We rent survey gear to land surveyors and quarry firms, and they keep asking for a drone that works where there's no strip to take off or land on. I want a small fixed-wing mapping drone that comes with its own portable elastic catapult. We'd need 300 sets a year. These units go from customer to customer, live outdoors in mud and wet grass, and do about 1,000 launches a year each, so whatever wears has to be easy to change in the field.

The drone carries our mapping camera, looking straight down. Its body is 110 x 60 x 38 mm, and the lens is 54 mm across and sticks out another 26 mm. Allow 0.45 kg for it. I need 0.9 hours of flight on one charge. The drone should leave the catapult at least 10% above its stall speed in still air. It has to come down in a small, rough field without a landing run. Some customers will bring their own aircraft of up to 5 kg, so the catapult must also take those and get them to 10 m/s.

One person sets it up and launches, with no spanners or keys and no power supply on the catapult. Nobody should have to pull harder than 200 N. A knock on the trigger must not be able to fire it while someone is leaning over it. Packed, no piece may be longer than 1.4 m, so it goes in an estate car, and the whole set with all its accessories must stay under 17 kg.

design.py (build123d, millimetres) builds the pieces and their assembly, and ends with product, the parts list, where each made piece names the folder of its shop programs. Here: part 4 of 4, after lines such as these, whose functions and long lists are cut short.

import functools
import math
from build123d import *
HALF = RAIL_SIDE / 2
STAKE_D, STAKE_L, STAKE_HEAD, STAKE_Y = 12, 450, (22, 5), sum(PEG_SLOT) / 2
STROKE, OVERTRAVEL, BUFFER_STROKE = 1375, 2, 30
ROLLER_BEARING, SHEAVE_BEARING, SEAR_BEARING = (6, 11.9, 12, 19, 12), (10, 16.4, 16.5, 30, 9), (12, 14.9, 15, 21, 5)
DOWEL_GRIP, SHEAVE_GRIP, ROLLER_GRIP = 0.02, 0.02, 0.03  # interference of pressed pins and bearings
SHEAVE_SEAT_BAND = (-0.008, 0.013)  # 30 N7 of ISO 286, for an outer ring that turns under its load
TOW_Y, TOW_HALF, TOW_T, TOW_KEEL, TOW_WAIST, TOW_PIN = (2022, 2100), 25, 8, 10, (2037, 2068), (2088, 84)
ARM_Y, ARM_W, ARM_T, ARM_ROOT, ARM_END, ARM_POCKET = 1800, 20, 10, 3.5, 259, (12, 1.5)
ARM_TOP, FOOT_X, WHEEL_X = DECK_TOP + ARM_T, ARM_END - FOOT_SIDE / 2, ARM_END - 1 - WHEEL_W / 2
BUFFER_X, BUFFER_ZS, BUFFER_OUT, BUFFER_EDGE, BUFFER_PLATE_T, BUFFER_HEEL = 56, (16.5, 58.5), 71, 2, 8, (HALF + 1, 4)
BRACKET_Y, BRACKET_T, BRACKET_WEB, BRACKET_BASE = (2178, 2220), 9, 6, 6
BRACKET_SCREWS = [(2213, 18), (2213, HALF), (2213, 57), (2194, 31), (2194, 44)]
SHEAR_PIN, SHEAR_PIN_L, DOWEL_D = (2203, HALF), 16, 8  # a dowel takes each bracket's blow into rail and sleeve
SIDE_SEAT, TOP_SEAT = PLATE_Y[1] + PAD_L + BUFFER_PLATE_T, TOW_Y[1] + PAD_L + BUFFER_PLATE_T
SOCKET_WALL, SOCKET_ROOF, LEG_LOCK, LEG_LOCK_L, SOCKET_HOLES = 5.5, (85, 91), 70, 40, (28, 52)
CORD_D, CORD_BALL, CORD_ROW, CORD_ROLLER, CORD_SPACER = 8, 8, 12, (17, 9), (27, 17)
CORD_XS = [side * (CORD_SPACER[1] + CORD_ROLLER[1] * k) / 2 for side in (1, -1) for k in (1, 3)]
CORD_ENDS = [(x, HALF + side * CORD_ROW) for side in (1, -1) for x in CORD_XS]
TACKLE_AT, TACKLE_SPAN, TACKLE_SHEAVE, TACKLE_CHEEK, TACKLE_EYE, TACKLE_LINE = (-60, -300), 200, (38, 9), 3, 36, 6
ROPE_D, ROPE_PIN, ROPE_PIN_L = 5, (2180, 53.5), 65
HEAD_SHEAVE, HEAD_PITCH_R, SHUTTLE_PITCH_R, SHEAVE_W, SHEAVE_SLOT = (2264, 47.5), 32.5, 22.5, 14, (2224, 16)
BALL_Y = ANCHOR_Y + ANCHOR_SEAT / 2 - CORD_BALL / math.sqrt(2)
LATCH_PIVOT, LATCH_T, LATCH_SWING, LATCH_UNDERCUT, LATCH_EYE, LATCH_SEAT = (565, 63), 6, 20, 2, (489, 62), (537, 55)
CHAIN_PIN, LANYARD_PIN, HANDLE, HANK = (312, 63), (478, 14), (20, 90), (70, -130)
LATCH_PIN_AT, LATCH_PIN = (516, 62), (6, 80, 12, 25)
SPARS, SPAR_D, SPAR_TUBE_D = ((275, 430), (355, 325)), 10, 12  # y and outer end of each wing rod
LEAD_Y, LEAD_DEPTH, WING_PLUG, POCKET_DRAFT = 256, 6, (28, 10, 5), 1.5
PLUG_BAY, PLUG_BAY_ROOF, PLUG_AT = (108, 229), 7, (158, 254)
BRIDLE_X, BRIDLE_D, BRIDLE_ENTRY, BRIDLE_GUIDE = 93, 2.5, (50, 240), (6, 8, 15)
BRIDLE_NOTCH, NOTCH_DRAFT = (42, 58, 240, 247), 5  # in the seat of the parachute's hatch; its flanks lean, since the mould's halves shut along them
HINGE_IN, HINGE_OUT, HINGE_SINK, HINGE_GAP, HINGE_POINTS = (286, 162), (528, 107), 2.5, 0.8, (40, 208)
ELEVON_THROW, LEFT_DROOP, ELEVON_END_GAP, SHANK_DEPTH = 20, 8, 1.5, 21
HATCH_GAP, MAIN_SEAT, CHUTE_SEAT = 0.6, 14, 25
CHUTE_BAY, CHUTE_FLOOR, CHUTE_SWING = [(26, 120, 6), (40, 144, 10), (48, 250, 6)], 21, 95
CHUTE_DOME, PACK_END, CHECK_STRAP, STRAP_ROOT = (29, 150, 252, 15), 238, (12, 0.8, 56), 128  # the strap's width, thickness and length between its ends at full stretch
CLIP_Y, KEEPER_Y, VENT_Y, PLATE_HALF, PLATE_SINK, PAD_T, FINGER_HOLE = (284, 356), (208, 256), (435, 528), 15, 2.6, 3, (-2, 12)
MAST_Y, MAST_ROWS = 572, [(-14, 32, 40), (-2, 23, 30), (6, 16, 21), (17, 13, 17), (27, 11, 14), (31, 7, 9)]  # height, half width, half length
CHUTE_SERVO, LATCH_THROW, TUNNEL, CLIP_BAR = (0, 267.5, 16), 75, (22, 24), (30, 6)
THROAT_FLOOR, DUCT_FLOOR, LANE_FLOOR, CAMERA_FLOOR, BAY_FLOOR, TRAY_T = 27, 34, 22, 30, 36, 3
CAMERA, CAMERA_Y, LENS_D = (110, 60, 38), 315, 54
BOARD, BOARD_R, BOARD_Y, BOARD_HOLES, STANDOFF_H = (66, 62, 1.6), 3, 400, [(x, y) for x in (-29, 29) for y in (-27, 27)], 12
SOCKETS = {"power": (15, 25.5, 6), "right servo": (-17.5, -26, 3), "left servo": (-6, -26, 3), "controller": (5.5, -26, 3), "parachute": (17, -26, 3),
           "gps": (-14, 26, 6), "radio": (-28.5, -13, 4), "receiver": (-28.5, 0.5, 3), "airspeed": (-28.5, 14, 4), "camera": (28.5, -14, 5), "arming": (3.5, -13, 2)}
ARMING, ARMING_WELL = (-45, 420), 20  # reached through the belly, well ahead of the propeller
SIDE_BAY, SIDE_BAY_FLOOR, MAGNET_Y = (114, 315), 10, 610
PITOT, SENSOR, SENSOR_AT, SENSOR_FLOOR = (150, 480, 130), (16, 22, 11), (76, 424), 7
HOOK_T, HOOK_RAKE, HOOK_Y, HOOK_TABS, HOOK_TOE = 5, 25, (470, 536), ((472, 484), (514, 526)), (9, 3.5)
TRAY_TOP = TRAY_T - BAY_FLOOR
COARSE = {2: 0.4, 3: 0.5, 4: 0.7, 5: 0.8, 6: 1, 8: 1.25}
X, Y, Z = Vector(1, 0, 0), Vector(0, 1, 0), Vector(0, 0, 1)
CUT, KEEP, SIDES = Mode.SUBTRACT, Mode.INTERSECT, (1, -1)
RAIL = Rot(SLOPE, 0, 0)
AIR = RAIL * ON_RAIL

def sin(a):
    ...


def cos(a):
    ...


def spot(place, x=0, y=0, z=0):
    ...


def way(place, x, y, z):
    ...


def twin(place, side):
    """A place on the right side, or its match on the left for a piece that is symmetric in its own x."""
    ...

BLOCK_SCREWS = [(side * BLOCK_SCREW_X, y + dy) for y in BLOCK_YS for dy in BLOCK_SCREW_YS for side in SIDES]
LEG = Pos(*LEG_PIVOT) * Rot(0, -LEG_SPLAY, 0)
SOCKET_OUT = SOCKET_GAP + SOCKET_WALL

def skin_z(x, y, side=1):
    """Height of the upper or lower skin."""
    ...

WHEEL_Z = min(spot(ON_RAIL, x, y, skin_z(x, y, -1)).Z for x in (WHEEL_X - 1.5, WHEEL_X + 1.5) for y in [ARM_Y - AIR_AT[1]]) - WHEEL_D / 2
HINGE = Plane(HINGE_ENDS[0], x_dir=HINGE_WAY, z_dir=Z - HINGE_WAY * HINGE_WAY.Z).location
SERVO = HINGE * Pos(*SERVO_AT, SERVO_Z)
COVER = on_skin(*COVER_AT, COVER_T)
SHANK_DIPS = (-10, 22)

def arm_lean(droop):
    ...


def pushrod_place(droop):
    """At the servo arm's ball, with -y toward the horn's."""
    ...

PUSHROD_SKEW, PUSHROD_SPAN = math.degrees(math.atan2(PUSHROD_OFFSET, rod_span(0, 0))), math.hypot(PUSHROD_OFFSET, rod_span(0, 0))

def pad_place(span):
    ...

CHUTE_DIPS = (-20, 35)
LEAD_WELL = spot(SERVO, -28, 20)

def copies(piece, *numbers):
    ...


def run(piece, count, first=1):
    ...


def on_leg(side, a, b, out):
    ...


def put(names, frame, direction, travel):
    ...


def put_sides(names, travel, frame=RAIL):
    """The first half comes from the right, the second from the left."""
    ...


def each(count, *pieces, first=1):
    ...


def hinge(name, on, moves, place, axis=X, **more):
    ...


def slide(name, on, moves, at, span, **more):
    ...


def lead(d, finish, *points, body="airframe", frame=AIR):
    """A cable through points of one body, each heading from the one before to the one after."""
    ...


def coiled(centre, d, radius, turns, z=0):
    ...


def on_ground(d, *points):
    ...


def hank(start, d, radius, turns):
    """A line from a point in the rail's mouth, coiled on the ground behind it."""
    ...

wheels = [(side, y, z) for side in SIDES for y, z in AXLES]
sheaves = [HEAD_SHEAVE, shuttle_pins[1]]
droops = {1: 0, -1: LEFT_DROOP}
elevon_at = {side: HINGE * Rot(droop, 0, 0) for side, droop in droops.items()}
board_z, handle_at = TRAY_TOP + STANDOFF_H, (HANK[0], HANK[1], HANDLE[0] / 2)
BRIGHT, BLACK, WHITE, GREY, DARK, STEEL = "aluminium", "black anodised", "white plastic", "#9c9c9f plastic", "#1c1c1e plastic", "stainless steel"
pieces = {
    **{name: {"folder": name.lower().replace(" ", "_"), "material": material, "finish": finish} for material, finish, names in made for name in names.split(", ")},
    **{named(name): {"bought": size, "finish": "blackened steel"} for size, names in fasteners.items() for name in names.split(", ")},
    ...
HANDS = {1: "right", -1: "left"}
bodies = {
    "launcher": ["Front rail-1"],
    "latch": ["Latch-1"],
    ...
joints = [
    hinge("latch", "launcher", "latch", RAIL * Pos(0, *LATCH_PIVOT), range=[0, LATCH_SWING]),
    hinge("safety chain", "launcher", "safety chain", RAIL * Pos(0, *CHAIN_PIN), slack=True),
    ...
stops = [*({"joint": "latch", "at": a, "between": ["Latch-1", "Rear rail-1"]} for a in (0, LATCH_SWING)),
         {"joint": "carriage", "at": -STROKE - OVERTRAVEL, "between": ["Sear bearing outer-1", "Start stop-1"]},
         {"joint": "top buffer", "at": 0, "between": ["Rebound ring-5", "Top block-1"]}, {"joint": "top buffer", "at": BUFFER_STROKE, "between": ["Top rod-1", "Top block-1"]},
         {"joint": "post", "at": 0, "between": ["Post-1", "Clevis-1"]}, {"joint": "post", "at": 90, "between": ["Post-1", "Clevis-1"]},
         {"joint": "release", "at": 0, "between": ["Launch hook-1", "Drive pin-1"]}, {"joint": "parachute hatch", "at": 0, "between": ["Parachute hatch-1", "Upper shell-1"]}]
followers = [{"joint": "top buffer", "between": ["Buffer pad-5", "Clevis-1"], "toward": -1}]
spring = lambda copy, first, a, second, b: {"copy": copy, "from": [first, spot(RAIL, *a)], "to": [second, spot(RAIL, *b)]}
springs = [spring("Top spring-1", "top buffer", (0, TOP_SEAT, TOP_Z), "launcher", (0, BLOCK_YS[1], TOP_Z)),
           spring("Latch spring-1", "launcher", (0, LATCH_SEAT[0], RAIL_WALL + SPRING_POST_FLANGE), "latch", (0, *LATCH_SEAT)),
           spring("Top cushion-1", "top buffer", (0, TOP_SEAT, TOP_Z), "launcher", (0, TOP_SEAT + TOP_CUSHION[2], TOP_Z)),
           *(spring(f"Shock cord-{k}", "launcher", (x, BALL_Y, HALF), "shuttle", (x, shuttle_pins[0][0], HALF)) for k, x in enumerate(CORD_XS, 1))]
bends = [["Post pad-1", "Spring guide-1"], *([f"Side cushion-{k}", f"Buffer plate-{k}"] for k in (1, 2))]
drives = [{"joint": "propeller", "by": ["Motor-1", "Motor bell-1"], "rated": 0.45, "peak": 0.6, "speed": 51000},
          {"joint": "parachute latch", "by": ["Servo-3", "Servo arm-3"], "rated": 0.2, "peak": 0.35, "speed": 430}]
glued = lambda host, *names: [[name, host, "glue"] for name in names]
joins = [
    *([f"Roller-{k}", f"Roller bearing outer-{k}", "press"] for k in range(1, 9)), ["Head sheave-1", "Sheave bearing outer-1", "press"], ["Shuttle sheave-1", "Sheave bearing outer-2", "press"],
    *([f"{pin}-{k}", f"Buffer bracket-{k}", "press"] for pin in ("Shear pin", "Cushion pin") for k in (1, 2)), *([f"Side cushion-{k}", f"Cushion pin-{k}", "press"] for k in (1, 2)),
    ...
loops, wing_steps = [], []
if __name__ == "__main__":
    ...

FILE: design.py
    for k, side in enumerate(SIDES, 1):
        hand, droop, pair = HANDS[side], droops[side], 2 * k - 1
        wing, winglet, elevon, rib = (f"{hand.capitalize()} {piece}-1" for piece in ("wing", "winglet", "elevon", "root rib"))
        on_wing = lambda place: AIR * twin(place, side)
        bodies |= {f"{hand} buffer": [f"Buffer plate-{k}", *each(2, "Side rod", "Buffer pad", "Rebound ring", "Rod washer", "Rod nut", first=pair)], f"{hand} leg": [f"Leg-{k}"],
                   f"{hand} leg lock": [f"Leg lock screw-{k}"],
                   f"{hand} wheel": [f"Wheel hub-{k}", f"Tyre-{k}"], f"{hand} servo arm": [f"Servo arm-{k}", f"Ball stud-{pair}", *copies("Ball nut", pair)],
                   f"{hand} pushrod": [f"Pushrod-{k}", *run("Ball link", 2, pair)],
                   f"{hand} elevon": [elevon, f"Horn-{k}", *run("Hinge eye", 2, pair), f"Ball stud-{pair + 1}", *copies("Ball nut", pair + 1)]}
        joints += [
            slide(f"{hand} buffer", "launcher", f"{hand} buffer", (side * BUFFER_X, BRACKET_Y[0], HALF), [0, BUFFER_STROKE]),
            hinge(f"{hand} leg lock", "launcher", f"{hand} leg lock", on_leg(side, SOCKET_OUT, LEG_LOCK, X), Z, type="screw", pitch=COARSE[6], range=[0, LEG_LOCK_L * 360], comes_out=True),
            hinge(f"{hand} leg", "launcher", f"{hand} leg", RAIL * twin(LEG, side), -X, range=[0, 90], after={f"{hand} leg lock": (LEG_LOCK_L - 5) * 360}, lifted=True,
                  holds_by=[f"Leg washer-{pair}", f"Leg-{k}"]),
            hinge(f"{hand} wheel", "carriage", f"{hand} wheel", RAIL * Pos(side * WHEEL_X, ARM_Y, WHEEL_Z)),
            hinge(f"{hand} servo", "airframe", f"{hand} servo arm", on_wing(SERVO), range=[round(arm_lean(a) - arm_lean(droop)) for a in (-ELEVON_THROW, ELEVON_THROW)]),
            hinge(f"{hand} pushrod", f"{hand} servo arm", f"{hand} pushrod", on_wing(pushrod_place(droop) * Rot(0, 0, -PUSHROD_SKEW))),
            hinge(f"{hand} elevon", "airframe", f"{hand} elevon", on_wing(HINGE * Pos(HINGE_POINTS[0], 0, 0)), range=[-ELEVON_THROW - droop - 0.5, ELEVON_THROW - droop + 0.5])]
        loops += [{"between": [f"{hand} pushrod", f"{hand} elevon"], "at": spot(on_wing(pushrod_place(droop)), 0, -PUSHROD_SPAN), "axis": way(on_wing(HINGE), *X)}]
        stops += [{"joint": f"{hand} buffer", "at": 0, "between": [f"Rebound ring-{pair}", f"Buffer bracket-{k}"]},
                  {"joint": f"{hand} buffer", "at": BUFFER_STROKE, "between": [f"Buffer plate-{k}", f"Buffer bracket-{k}"]},
                  {"joint": f"{hand} leg lock", "at": 0, "between": [f"Leg lock screw-{k}", f"{hand.capitalize()} leg bracket-1"]},
                  *({"joint": f"{hand} leg", "at": a, "between": [f"Leg-{k}", f"{hand.capitalize()} leg bracket-1"]} for a in (0, 90))]
        followers += [{"joint": f"{hand} buffer", "between": [f"Buffer pad-{pair}", f"Striker-{k}"], "toward": -1}]
        springs += [spring(f"Side spring-{n}", f"{hand} buffer", (side * BUFFER_X, SIDE_SEAT, z), "launcher", (side * BUFFER_X, BRACKET_Y[0], z)) for n, z in enumerate(BUFFER_ZS, pair)]
        drives += [{"joint": f"{hand} servo", "by": [f"Servo-{k}", f"Servo arm-{k}"], "rated": 0.2, "peak": 0.35, "speed": 430}]
        joins += [[f"Tyre-{k}", f"Wheel hub-{k}", "press"], *glued(elevon, f"Horn-{k}", *run("Hinge eye", 2, pair)), *glued(f"Servo cover-{k}", f"Servo fairing-{k}"),
                  *glued(wing, winglet, f"Long wing rod-{k}", f"Short wing rod-{k}", f"Servo-{k}", f"Servo cover-{k}", f"Wing tongue-{k}", *run("Hinge fork", 2, pair))]
        rod_way = on_wing(pushrod_place(droop))
        wing_steps += [
            {"group": f"{hand} flap", "steps": [{"put": [elevon]}, put(run("Hinge eye", 2, pair) + run("Hinge fork", 2, pair), on_wing(elevon_at[side] * Rot(SHANK_DIPS[1], 0, 0)), Y, 25)]},
            {"group": f"{hand} pushrod", "steps": [{"put": [f"Pushrod-{k}"]}, *(put([f"Ball link-{n}", f"Ball stud-{n}"], rod_way, Y * end, 12) for n, end in enumerate(SIDES, pair))]},
            {"group": f"{hand} wing", "steps": [
                {"put": [wing]}, put([f"Long wing rod-{k}", f"Short wing rod-{k}", f"Wing tongue-{k}"], AIR, -Z, 40), put([winglet], AIR, X * side, 30),
                put([f"@{hand} flap"], on_wing(HINGE * Rot(SHANK_DIPS[0], 0, 0)), -Y, 100), put([f"Servo-{k}", f"Servo arm-{k}"], on_wing(HINGE), Z, 30),
                put([f"Servo cover-{k}"], on_wing(HINGE), Z, 25), put([f"Horn-{k}"], on_wing(HINGE), Z, 12), put([f"@{hand} pushrod"], on_wing(HINGE), X * side, 8),
                put(run("Ball nut", 2, pair), on_wing(HINGE), X * -side, 5), put([f"Servo fairing-{k}"], on_wing(COVER), Z, 20)]},
            put([rib], AIR, X * side, 20), put([f"@{hand} wing"], AIR, X * side, 200), put([f"Wing lock screw-{k}"], AIR, -Z, 20)]

    sheave_steps = lambda k, name: [{"put": [name]}, put([f"Sheave bearing outer-{k}", f"Sheave bearing inner-{k}"], RAIL, X, 15), {"put": [f"Circlip-{k}"], "in_place": "opened"}]
    pin_steps = lambda k: [put([f"Cross pin-{k}"], RAIL, -X, 75), put(copies("Cross pin screw", k), RAIL, X, 12)]
    roller_steps = [{"group": f"roller {k}", "steps": [{"put": [f"Roller-{k}"]}, put([f"Roller bearing outer-{k}", f"Roller bearing inner-{k}"], RAIL, X * side, 14)]} for k, (side, _, _) in enumerate(wheels, 1)]
    axle_steps = [{"group": f"axle {n}", "steps": [
        {"put": [f"Axle-{n}"]}, *{1: [put(["Sear bearing inner-1", "Sear bearing outer-1"], RAIL, X, 50), *put_sides(run("Sear spacer", 2), 42)], 2: [put(["@tow block"], RAIL, X, 70)]}.get(n, [])]} for n in (1, 2)]
    nut_steps = lambda count, first: [put(run(piece, count, first), RAIL, Y, 35) for piece in ("Rebound ring", "Rod washer", "Rod nut")]
    beside = each(1, "Stake", "Lanyard handle", "Latch pin", "Tackle block", "Tackle cleat")
    order = [
        {"put": ["Front rail-1"]}, {"group": "head sleeve", "steps": [{"put": ["Head sleeve-1"]}, put(["Rope pin-1"], RAIL, X, 70)]}, put(["@head sleeve"], RAIL, Y, 140),
        {"group": "shuttle sheave", "steps": sheave_steps(2, "Shuttle sheave-1")},
        {"group": "shuttle", "steps": [
            {"put": ["Shuttle cheek-2"]}, put(each(2, "Shuttle pin", "Guard pin"), RAIL, X, 10), put(run("Shuttle screw", 2, 3), RAIL, -X, 14), put(["Sheave spacer-4"], RAIL, X, 60),
            put(["@shuttle sheave"], RAIL, X, 40), put(["Sheave spacer-3"], RAIL, X, 30), *(put([name], RAIL, X, 60) for name in [*copies("Cord roller", 4, 3), "Cord spacer-1", *run("Cord roller", 2)]),
            put(["Shuttle cheek-1"], RAIL, X, 10), put(run("Shuttle screw", 2), RAIL, X, 14)]},
        put(["@shuttle"], RAIL, -Y, 220), put(["Joint sleeve-1"], RAIL, -Y, 90), *put_sides(run("Sleeve screw", 8), 12),
        {"group": "tow block", "steps": [{"put": ["Tow block-1"]}, put(["Tow pin-1"], RAIL, X, 40)]}, *roller_steps, *axle_steps,
        {"group": "post", "steps": [{"put": ["Post-1"]}, put(["Post fork-1"], RAIL, Z, 25), put(run("Fork screw", 2), RAIL, X, 22), put(["Drive pin-1"], RAIL, X, 22), put(["Post pad-1"], RAIL, Y, 10)]},
        {"group": "carriage", "steps": [
            {"put": ["Side plate-2"]}, put(run("Axle rod", 4), RAIL, X, 18), put(run("Axle end washer", 4, 5), RAIL, -X, 12), put(run("Axle nut", 4, 5), RAIL, -X, 10),
            put(run("Axle washer", 4, 5), RAIL, X, 102), put([f"@roller {n}" for n in range(5, 9)], RAIL, X, 101),
            put(["@axle 1", "@axle 2", *run("Axle", 2, 3)], RAIL, X, 88), put([f"@roller {n}" for n in range(1, 5)], RAIL, X, 33), put(run("Axle washer", 4), RAIL, X, 20), put(["Side plate-1"], RAIL, X, 18),
            put(run("Axle end washer", 4), RAIL, X, 12), put(run("Axle nut", 4), RAIL, X, 10), *put_sides(run("Striker", 2), 10), *put_sides(run("Striker screw", 12), 30),
            put(["Deck-1"], RAIL, Z, 10), put(run("Deck screw", 8), RAIL, Z, 18), put(["Clevis-1"], RAIL, Z, 10), put(run("Clevis screw", 4), RAIL, Z, 45),
            put(["@post"], RAIL, Z, 35), put(run("Post washer", 2), RAIL, Z, 25), put(["Post pivot-1"], RAIL, X, 30), put(run("Crossbar arm", 2), RAIL, Z, 10), put(["Hub-1"], RAIL, Z, 25), put(["Hub plate-1"], RAIL, -Z, 10),
            put([*copies("Hub stud"), *run("Hub thumb screw", 2)], RAIL, Z, 42), put(run("Upright foot", 2), RAIL, Z, 10), put(run("Foot thumb screw", 2), RAIL, -Z, 22),
            *put_sides(run("Upright", 2), 10), *put_sides(run("Upright screw", 2), 22),
            *({"group": f"wheel {k}", "steps": [{"put": [f"Wheel hub-{k}"]}, put([f"Tyre-{k}"], RAIL, X, 20)]} for k in (1, 2)),
            *put_sides(["@wheel 2", "@wheel 1"], 10), *put_sides(copies("Wheel axle", 2, 1), 30)]},
        put(["@carriage"], RAIL, Y, 520),
        {"group": "head sheave", "steps": [*sheave_steps(1, "Head sheave-1"), *put_sides(run("Sheave spacer", 2), 10)]}, put(["@head sheave"], RAIL, Y, 80),
        put(["Sheave axle-1"], RAIL, X, 80),
        *({"group": f"bracket {k}", "steps": [
            {"put": [f"Buffer bracket-{k}"]}, put([f"Shear pin-{k}"], RAIL, X * side, 25), put([f"Cushion pin-{k}"], RAIL, -Y, 12), put([f"Side cushion-{k}"], RAIL, -Y, 45)]} for k, side in enumerate(SIDES, 1)),
        *({"group": f"side buffer {k}", "steps": [
            {"put": [f"Buffer plate-{k}"]}, put(run("Side rod", 2, 2 * k - 1), RAIL, Y, 45), put(run("Buffer pad", 2, 2 * k - 1), RAIL, -Y, 12), put(run("Side spring", 2, 2 * k - 1), RAIL, Y, 100),
            put([f"@bracket {k}"], RAIL, Y, 80), *nut_steps(2, 2 * k - 1)]} for k in (1, 2)),
        *put_sides(["@side buffer 1", "@side buffer 2"], 40), *put_sides(run("Bracket screw", 2 * len(BRACKET_SCREWS)), 35),
        {"group": "top buffer", "steps": [
            {"put": ["Top rod-1"]}, put(["Spring seat-1"], RAIL, -Y, 20), put(["Buffer pad-5"], RAIL, -Y, 12), put(["Top cushion-1"], RAIL, Y, 165), put(["Top spring-1"], RAIL, Y, 165), put(["Spring guide-1"], RAIL, Y, 115),
            put(["Top block-1"], RAIL, Y, 55), *nut_steps(1, 5)]},
        put(["@top buffer"], RAIL, Z, 50), put(run("Block screw", len(BLOCK_SCREWS)), RAIL, Z, 55),
        *put_sides(["Right leg bracket-1", "Left leg bracket-1"], 20), *put_sides(run("Leg bracket screw", 8), 70),
        *(step for k, side in enumerate(SIDES, 1) for frame in [RAIL * twin(LEG, side)] for step in (
            put([f"Leg washer-{2 * k - 1}"], frame, X * side, 10), put([f"Leg-{k}"], frame, Y, 60), put([f"Leg washer-{2 * k}"], frame, X * side, 10), put([f"Pivot washer-{k}"], frame, X * side, 10),
            put(copies("Leg pivot", k), frame, X * side, 45), put([f"Leg lock screw-{k}"], frame, X * side, 45), put([f"Head bumper-{k}"], frame, Z, 10))),
        {"group": "latch spring", "steps": [{"put": ["Spring post-1"]}, put(["Latch spring-1"], RAIL, Z, 40)]},
        {"group": "rear rail", "steps": [
            {"put": ["Rear rail-1"]}, put(["Start stop-1"], RAIL, Z, 10), put(run("Stop screw", 2), RAIL, -Z, 90),
            {"put": ["Latch-1"], "path": [way(RAIL, *-Z) * 24, way(RAIL, *-Y) * 600]}, put(run("Latch spacer", 2), RAIL, -Y, 580), *pin_steps(1),
            put(["@latch spring"], RAIL, -Y, 560), put(copies("Spring post screw"), RAIL, -Z, 12), *pin_steps(3), put(run("Chain spacer", 2), RAIL, -Y, 320), *pin_steps(2),
            {"put": ["Safety chain-1"], "in_place": "opened"}, put(["Cord anchor-1"], RAIL, -Y, 30), *put_sides(run("Anchor screw", 4), 12)]},
        put(["@rear rail"], RAIL, -Y, 100), put(["Joint pin-1"], RAIL, -Z, 22), put(["Joint nut-1"], RAIL, Z, 80),
        *({"put": [name], "in_place": "threaded"} for name in run("Shock cord", len(CORD_XS))), put(beside, Location(), Z, 30),
        {"group": "motor", "steps": [{"put": ["Motor mount-1"]}, put(["Motor-1", "Motor bell-1"], AIR, -Y, 10), put(run("Motor screw", 4), AIR, Y, 8)]},
        {"group": "hook", "steps": [{"put": ["Hook plate-1"]}, {"put": ["Launch hook-1"], "path": [way(AIR, *-Y) * HOOK_TOE[0], way(AIR, *-Z) * 10]}]},
        {"group": "tray", "steps": [
            {"put": ["Tray-1"]}, put(["Arming switch-1"], AIR, Z, 20), put(["Switch nut-1"], AIR, -Z, 20),
            put([*run("Standoff", 4), "Battery pad-1", "Battery stop-1", "Power module-1", "Receiver-1"], AIR, Z, 10), put(run("Tray screw", 4), AIR, -Z, 10),
            put(["Autopilot-1"], AIR, Z, 10), put(run("Board screw", 4), AIR, Z, 8)]},
        {"group": "parachute hatch", "steps": [
            {"put": ["Parachute hatch-1"]}, put(["Hinge fork-5", "Hinge eye-5"], AIR * Rot(CHUTE_DIPS[0], 0, 0), -Y, 25)]},
        {"group": "upper shell", "steps": [
            {"put": ["Upper shell-1"]}, put(["Servo-3", "Servo arm-3"], AIR, -Z, 50), put(["@parachute hatch"], AIR * Rot(CHUTE_DIPS[1], 0, 0), Y, 120), put(["Hatch catch-1"], AIR, -Z, 30),
            {"put": ["Hatch keeper-1"], "path": [way(AIR * pad_place(KEEPER_Y), *-Y) * 5.5, way(AIR, *Z) * 50]}, put(["Scoop-1"], AIR, Z, 25),
            put(["Hatch magnet-1", *run("Bridle guide", 4)], AIR, Z, 40), {"put": ["Check strap-1"], "in_place": "threaded"}]},
        {"group": "main hatch", "steps": [
            {"put": ["Main hatch-1"]}, put(["Hatch clip-1", "Vent-1", "Antenna-1"], AIR, Z, 60), put(["Clip plate-1", "Antenna mast-1"], AIR, Z, 50), put(["Hatch magnet-2"], AIR, -Z, 10)]},
        {"group": "aircraft", "steps": [
            {"put": ["Lower shell-1"]}, put(["@hook"], AIR, -Z, 20),
            put(["@tray", "@motor", *each(1, "Speed controller", "Airspeed sensor", "Pitot tube"), *each(2, "Spar tube", "Wing plug")], AIR, Z, 110), put(["Parachute-1"], AIR, Z, 60),
            put(["@upper shell"], AIR, Z, 40), *({"put": [name], "path": [way(AIR, *X) * side * -70, way(AIR, *Z) * 60]} for name, side in (("Telemetry radio-1", 1), ("GNSS compass-1", -1))),
            put(["Camera-1", "Battery-1"], AIR, Z, 130), {"put": run("Battery strap", 2), "in_place": "threaded"},
            put(["@main hatch"], AIR, Z, 70), *wing_steps,
            put(["Propeller-1"], AIR, -Y, 25), put(["Propeller washer-1"], AIR, -Y, 14), put(["Propeller nut-1"], AIR, -Y, 14)]},
        put(["@aircraft"], RAIL, Y, 900)]

    # Rail 14.8 V, 60 A at most, from the battery: the XT90 plug is the main switch; fused power module, speed controller, three leads to the motor.
    # Rail 5.3 V, 3 A, from the power module: autopilot; through its diode, at 5 V, GNSS and compass, telemetry radio, receiver and airspeed sensor, each by its own lead;
    # and through a resettable fuse the parachute servo, which so outlives the speed controller and a jammed elevon.
    # Rail 5 V, 3 A, from the speed controller: the two elevon servos, by the autopilot's servo sockets. The camera has its own cell and a trigger lead.
    # The arming switch in the belly breaks the throttle line, and is worked with the hatches shut. The launcher has no electrics.
    plug = lambda name: (SOCKETS[name][0], BOARD_Y + SOCKETS[name][1], board_z + BOARD[2])
    rising = lambda name: [plug(name), (*plug(name)[:2], plug(name)[2] + 16)]
    RED, WIRE, SIGNAL = "#c01818 plastic", "black rubber", "#d07820 plastic"
    lane = lambda x, z: [(x, 366, z), (x, 340, z), (x, 290, z), (x, 272, z)]
    rope = lambda body, y, z, dy, dz=0: [body, spot(RAIL, 0, y, z), way(RAIL, 0, dy, dz)]
    on_back = lambda side, x, y: (side * x, y, skin_z(x, y) - BRIDLE_D / 2 - 0.3)
    round_spar = lambda side, y: [(side * BRIDLE_X, y + dy, z) for dy, z in ((0, 14), (5, 5.4), (7.4, 0), (0, -7.4), (-7.4, 0), (-5, 5.4), (0, 14))]
    lanyard = hank([(0, LATCH_EYE[0], 40), (0, LANYARD_PIN[0] + 7, LANYARD_PIN[1]), (0, LANYARD_PIN[0], LANYARD_PIN[1] - 7), (1, LANYARD_PIN[0] - 14, 6), (8, 400, 6), (14, STAKE_Y, 6), (14, 40, 6), (14, 0, 6), (12, -12, 6)], 3, 74, 4.5)
    sheave_y, round_pin = sheaves[1][0], (DOWEL_D + ROPE_D) / 2
    (block_x, tackle_y), wrap = TACKLE_AT, (TACKLE_SHEAVE[0] - TACKLE_LINE) / 2
    falls = [(x + end * wrap * cos(a), tackle_y + end * wrap * sin(a), TACKLE_CHEEK + TACKLE_SHEAVE[1] / 2 + k * (TACKLE_CHEEK + TACKLE_SHEAVE[1]))
             for k in (0, 1) for x, end in ((block_x, -1), (block_x + TACKLE_SPAN, 1)) for a in (-90, -45, 0, 45, 90)]
    cables = [
        # The tow rope, of braided nylon that stretches 3.4% at 620 N, has a spliced eye at each end; the shuttle's spare travel takes 40 mm of error in its length.
        {"d": ROPE_D, "finish": "#2a2a2c plastic", "through": [
            rope("launcher", ROPE_PIN[0] - 40, ROPE_PIN[1] + 4, 1), rope("launcher", ROPE_PIN[0], ROPE_PIN[1] - round_pin, 1), rope("launcher", ROPE_PIN[0] + round_pin, ROPE_PIN[1], 0, 1),
            rope("launcher", ROPE_PIN[0], ROPE_PIN[1] + round_pin, -1), rope("shuttle", sheave_y, HALF + SHUTTLE_PITCH_R, -1), rope("shuttle", sheave_y - SHUTTLE_PITCH_R, HALF, 0, -1),
            rope("shuttle", sheave_y, HALF - SHUTTLE_PITCH_R, 1), rope("launcher", HEAD_SHEAVE[0], HEAD_SHEAVE[1] - HEAD_PITCH_R, 1),
            rope("launcher", HEAD_SHEAVE[0] + HEAD_PITCH_R, HEAD_SHEAVE[1], 0, 1), rope("launcher", HEAD_SHEAVE[0], HEAD_SHEAVE[1] + HEAD_PITCH_R, -1), rope("carriage", TOW_PIN[0] + 4, TOW_PIN[1] - 2, -1)]},
        {**lanyard, "through": [rope("latch", LATCH_EYE[0], LATCH_EYE[1] - 6, 0, -1), *lanyard["through"], ["launcher", Vector(handle_at) + X * HANDLE[0] / 2, -X]]},
        *(hank([(x, BALL_Y - CORD_BALL / 2, z), (x, -14, z - 6)], 2, 80 + 2.2 * k, 0.35) for k, (x, z) in enumerate(sorted(CORD_ENDS, reverse=True))),
        on_ground(TACKLE_LINE, (block_x + TACKLE_SPAN - wrap - TACKLE_LINE, tackle_y, falls[0][2]), *falls, (block_x + TACKLE_SPAN / 2, tackle_y + 32, 16), (block_x - 20, tackle_y + 40, 3),
                  (block_x - 190, tackle_y + 20, 3), *coiled((block_x - 110, tackle_y - 150), TACKLE_LINE, 100, 8.5)),
        on_ground(4, *((x, y, falls[0][2]) for x, y, _ in coiled((block_x - TACKLE_EYE - 45, tackle_y), 4, -51, 1))),
        on_ground(3, (200 + LATCH_PIN[2] / 2, -81, 6.7), (222, -86, 3.5), (233, -108, 2), *coiled((285, -130), 3, 50, 7)),  # the latch pin's lanyard
        *(lead(4, colour, (x - 26, 445, 2), (x - 20, 436, 0), (x, 432, -14), (x, 420, -26)) for x, colour in ((43, RED), (49, WIRE))),
        *(lead(4, colour, (x - 19, 384, -26), (x - 14, 375, -17), *lane(x, -17)[1:3], (x - 6, 340 - x, -17), (32, 333 - x, -17), (x - 52, 262, -26), (x - 55, 240, -28), (x - 55, 199, -28))
          for x, colour in ((62, RED), (67, WIRE))),
        *(lead(3, WIRE, (x, 131, -28), (x, 110, -24), (x, 72, -17), (u, 54, w), (u, 44, w), (0.9 * u, 39, 0.9 * w)) for x, (u, w) in zip((-6, 0, 6), ((-14.5, -12), (11.5, -15), (15, -11)))),
        lead(2, SIGNAL, *rising("controller"), (-30, 368, -3), *lane(-60, -12), (-45, 264, -14), (-20, 264, -18), (-10, 256, -27), (-10, 240, -28), (-10, 199, -28)),
        lead(2, SIGNAL, *rising("parachute"), (24, 365, 10), (20, 346, 12), (17, 300, 12), (15, 280, 13), (15, 271, 16), (15, 269, 22)),
        lead(2, WIRE, *rising("arming"), (-20, 400, 2), (-38, 416, -2), (ARMING[0], ARMING[1], -10), (*ARMING, 18 - BAY_FLOOR)),
        *(lead(2.4, SIGNAL, *rising(f"{hand} servo"), (side * 45, 368, -6), *lane(side * 69, -11)[:3], (side * 68, 270, -10), (side * 70, 262, -4), (side * 80, LEAD_Y, -3), (side * PLUG_BAY[0], LEAD_Y, -3),
               *((side * (PLUG_BAY[0] + 16 + 11 * sin(a)), LEAD_Y - 11 + 11 * cos(a), 4 - a / 96) for a in range(0, 721, 60)), (side * (PLUG_AT[0] - WING_PLUG[0] / 2), PLUG_AT[1], -3.5))
          for side, hand in HANDS.items()),
        # Each wing's lead has a bight in the rib, and the body's two turns in the plug's bay, so that they are joined by hand before the wing is pushed home.
        *(lead(2.4, SIGNAL, (side * (PLUG_AT[0] + WING_PLUG[0] / 2), PLUG_AT[1], -3.5), (side * 180, LEAD_Y - 8, -3), (side * 184, 231, 1), (side * 187, LEAD_Y - 8, 3), (side * 192, LEAD_Y, -2), (side * 210, LEAD_Y, -2),
               (side * (LEAD_WELL.X - 12), LEAD_Y, -2), (side * LEAD_WELL.X, LEAD_Y - 5, -1), (side * LEAD_WELL.X, LEAD_WELL.Y + 1, 4), (side * LEAD_WELL.X, LEAD_WELL.Y - 3, LEAD_WELL.Z)) for side in SIDES),
        lead(2.4, SIGNAL, *rising("power"), (34, 424, -2), (46, 412, -8), (46, 408, TRAY_TOP + 12)),
        lead(2.4, WIRE, *rising("gps"), (-24, 410, 4), (-50, 380, 6), (-63, 355, 11), (-63, 330, 2), (-74, 315, -4), (22 - SIDE_BAY[0], 315, -4)),
        lead(2, WIRE, *rising("radio"), (-10, 387, 6), (50, 378, 6), (63, 355, 11), (63, 330, 2), (74, 317, -4), (SIDE_BAY[0] - 22, 317, -4)),
        lead(2, WIRE, *rising("receiver"), (-40, 398, -2), (-46, 394, -12), (-46, 392, TRAY_TOP + 8)),
        lead(2, WIRE, *rising("airspeed"), (-12, 416, 8), (30, 418, 10), (54, 423, 2), (SENSOR_AT[0] - SENSOR[0] / 2, SENSOR_AT[1], -1)),
        lead(2, WIRE, *rising("camera"), (34, 368, 10), (40, 350, 14), (40, 338, 14), (40, 332, CAMERA[2] - CAMERA_FLOOR)),
        # The antenna's lead has a loop of slack, so that the hatch can be laid aside.
        lead(1.8, WIRE, (SIDE_BAY[0] - 22, 312, -4), (74, 312, -4), (60, 325, 4), (58, 355, 11), (44, 400, 12), (18, 440, 29), (14, 510, 30), (0, 526, 30), (-14, 510, 30), (-14, 400, 30), (0, 384, 32),
             (8, 400, 36), (4, 500, 36), (3, 530, 27.5), (2, 544, 26.2), (0, MAST_Y - 8, 26.2), (0, MAST_Y, MAIN_SEAT + 18)),
        *(lead(BRIDLE_D, WHITE, (side * 30, PACK_END, 20), *((side * x, sum(BRIDLE_NOTCH[2:]) / 2, CHUTE_SEAT + dz) for x, dz in ((40, -2), (48, -1.8), (54.5, -1.6), (56, 4))),
               on_back(side, 58, 246), on_back(side, 72, 258), on_back(side, BRIDLE_X - 4, SPARS[0][0] - 3), *(on_back(side, BRIDLE_X, v) for v in range(SPARS[0][0] + 15, y, 20)), *round_spar(side, y)) for side in SIDES for y, _ in SPARS),
        *(lead(2.4, "clear", (SENSOR_AT[0] + SENSOR[0] / 2, SENSOR_AT[1] - 2 * d, 0), (110, SENSOR_AT[1] - 6 - d, 0), (PITOT[0] - 12, SENSOR_AT[1] - 4 - d, 0), (PITOT[0] + d, SENSOR_AT[1] + 12, 0),
               (PITOT[0] + d, PITOT[1] - 10, 0), (PITOT[0] + d / 2, PITOT[1], 0)) for d in (-1.5, 1.5))]

    product = {
        "name": "Fixed-wing mapping UAV on elastic catapult launcher",
        "yearly": 300,
        "pieces": pieces, "bodies": bodies, "joins": joins, "joints": joints, "stops": stops, "loops": loops, "followers": followers, "springs": springs, "drives": drives,
        "bends": bends, "slings": [["Check strap-1", "airframe", "parachute hatch"]], "beside": beside,
        "couples": [{"follows": "shuttle", "drive": "carriage", "ratio": -0.5, "cable": True}],
        "cables": cables, "order": order,
        "tolerances": {name: {"features": [{"at": [(SHEAVE_BEARING[3] - SHEAVE_GRIP) / 2, 0, 0], "size": list(SHEAVE_SEAT_BAND)}]} for name in ("Head sheave", "Shuttle sheave")},
        "tools": [{"on": "Camera-1", "at": spot(AIR, 0, CAMERA_Y, -CAMERA_FLOOR - 23), "payload_kg": 0.45}],
        "carries": [{"on": ["Drive pin-1", *run("Tyre", 2)], "newtons": 50}],
        "show": [{"move": {"latch": LATCH_SWING, "carriage": -STROKE - 1}, "seconds": 1.6}, {"move": {"latch": 0, "right servo": 18, "left servo": -30}, "seconds": 0.5},
                 {"move": {"right servo": -24, "left servo": 9}, "seconds": 0.5}, {"move": {"right servo": -8, "left servo": -16, "latch": LATCH_SWING}, "seconds": 0.4},
                 {"move": {"carriage": 28}, "seconds": 0.7}, {"move": {"release": 200, "post": 90}, "seconds": 0.3, "steady": True},
                 {"move": {"release": 900, "carriage": 0, "latch": 0, "propeller": 1080}, "seconds": 0.7, "steady": True},
                 {"move": {"propeller": 2160, "right servo": 10, "left servo": 0}, "seconds": 0.7, "steady": True}, {"move": {"parachute latch": LATCH_THROW}, "seconds": 0.3},
                 {"move": {"parachute hatch": CHUTE_SWING}, "seconds": 0.5}],
        "spec": {"grams": 14100, "volts": 14.8, "watts": 160, "run_hours": 0.9, "use": "outdoor",
                 "loads": [{"on": "Drive pin-1", "newtons": 480, "way": way(RAIL, *-Y)}, {"on": "Cord anchor-1", "newtons": 1480, "way": way(RAIL, *Y)}]}}
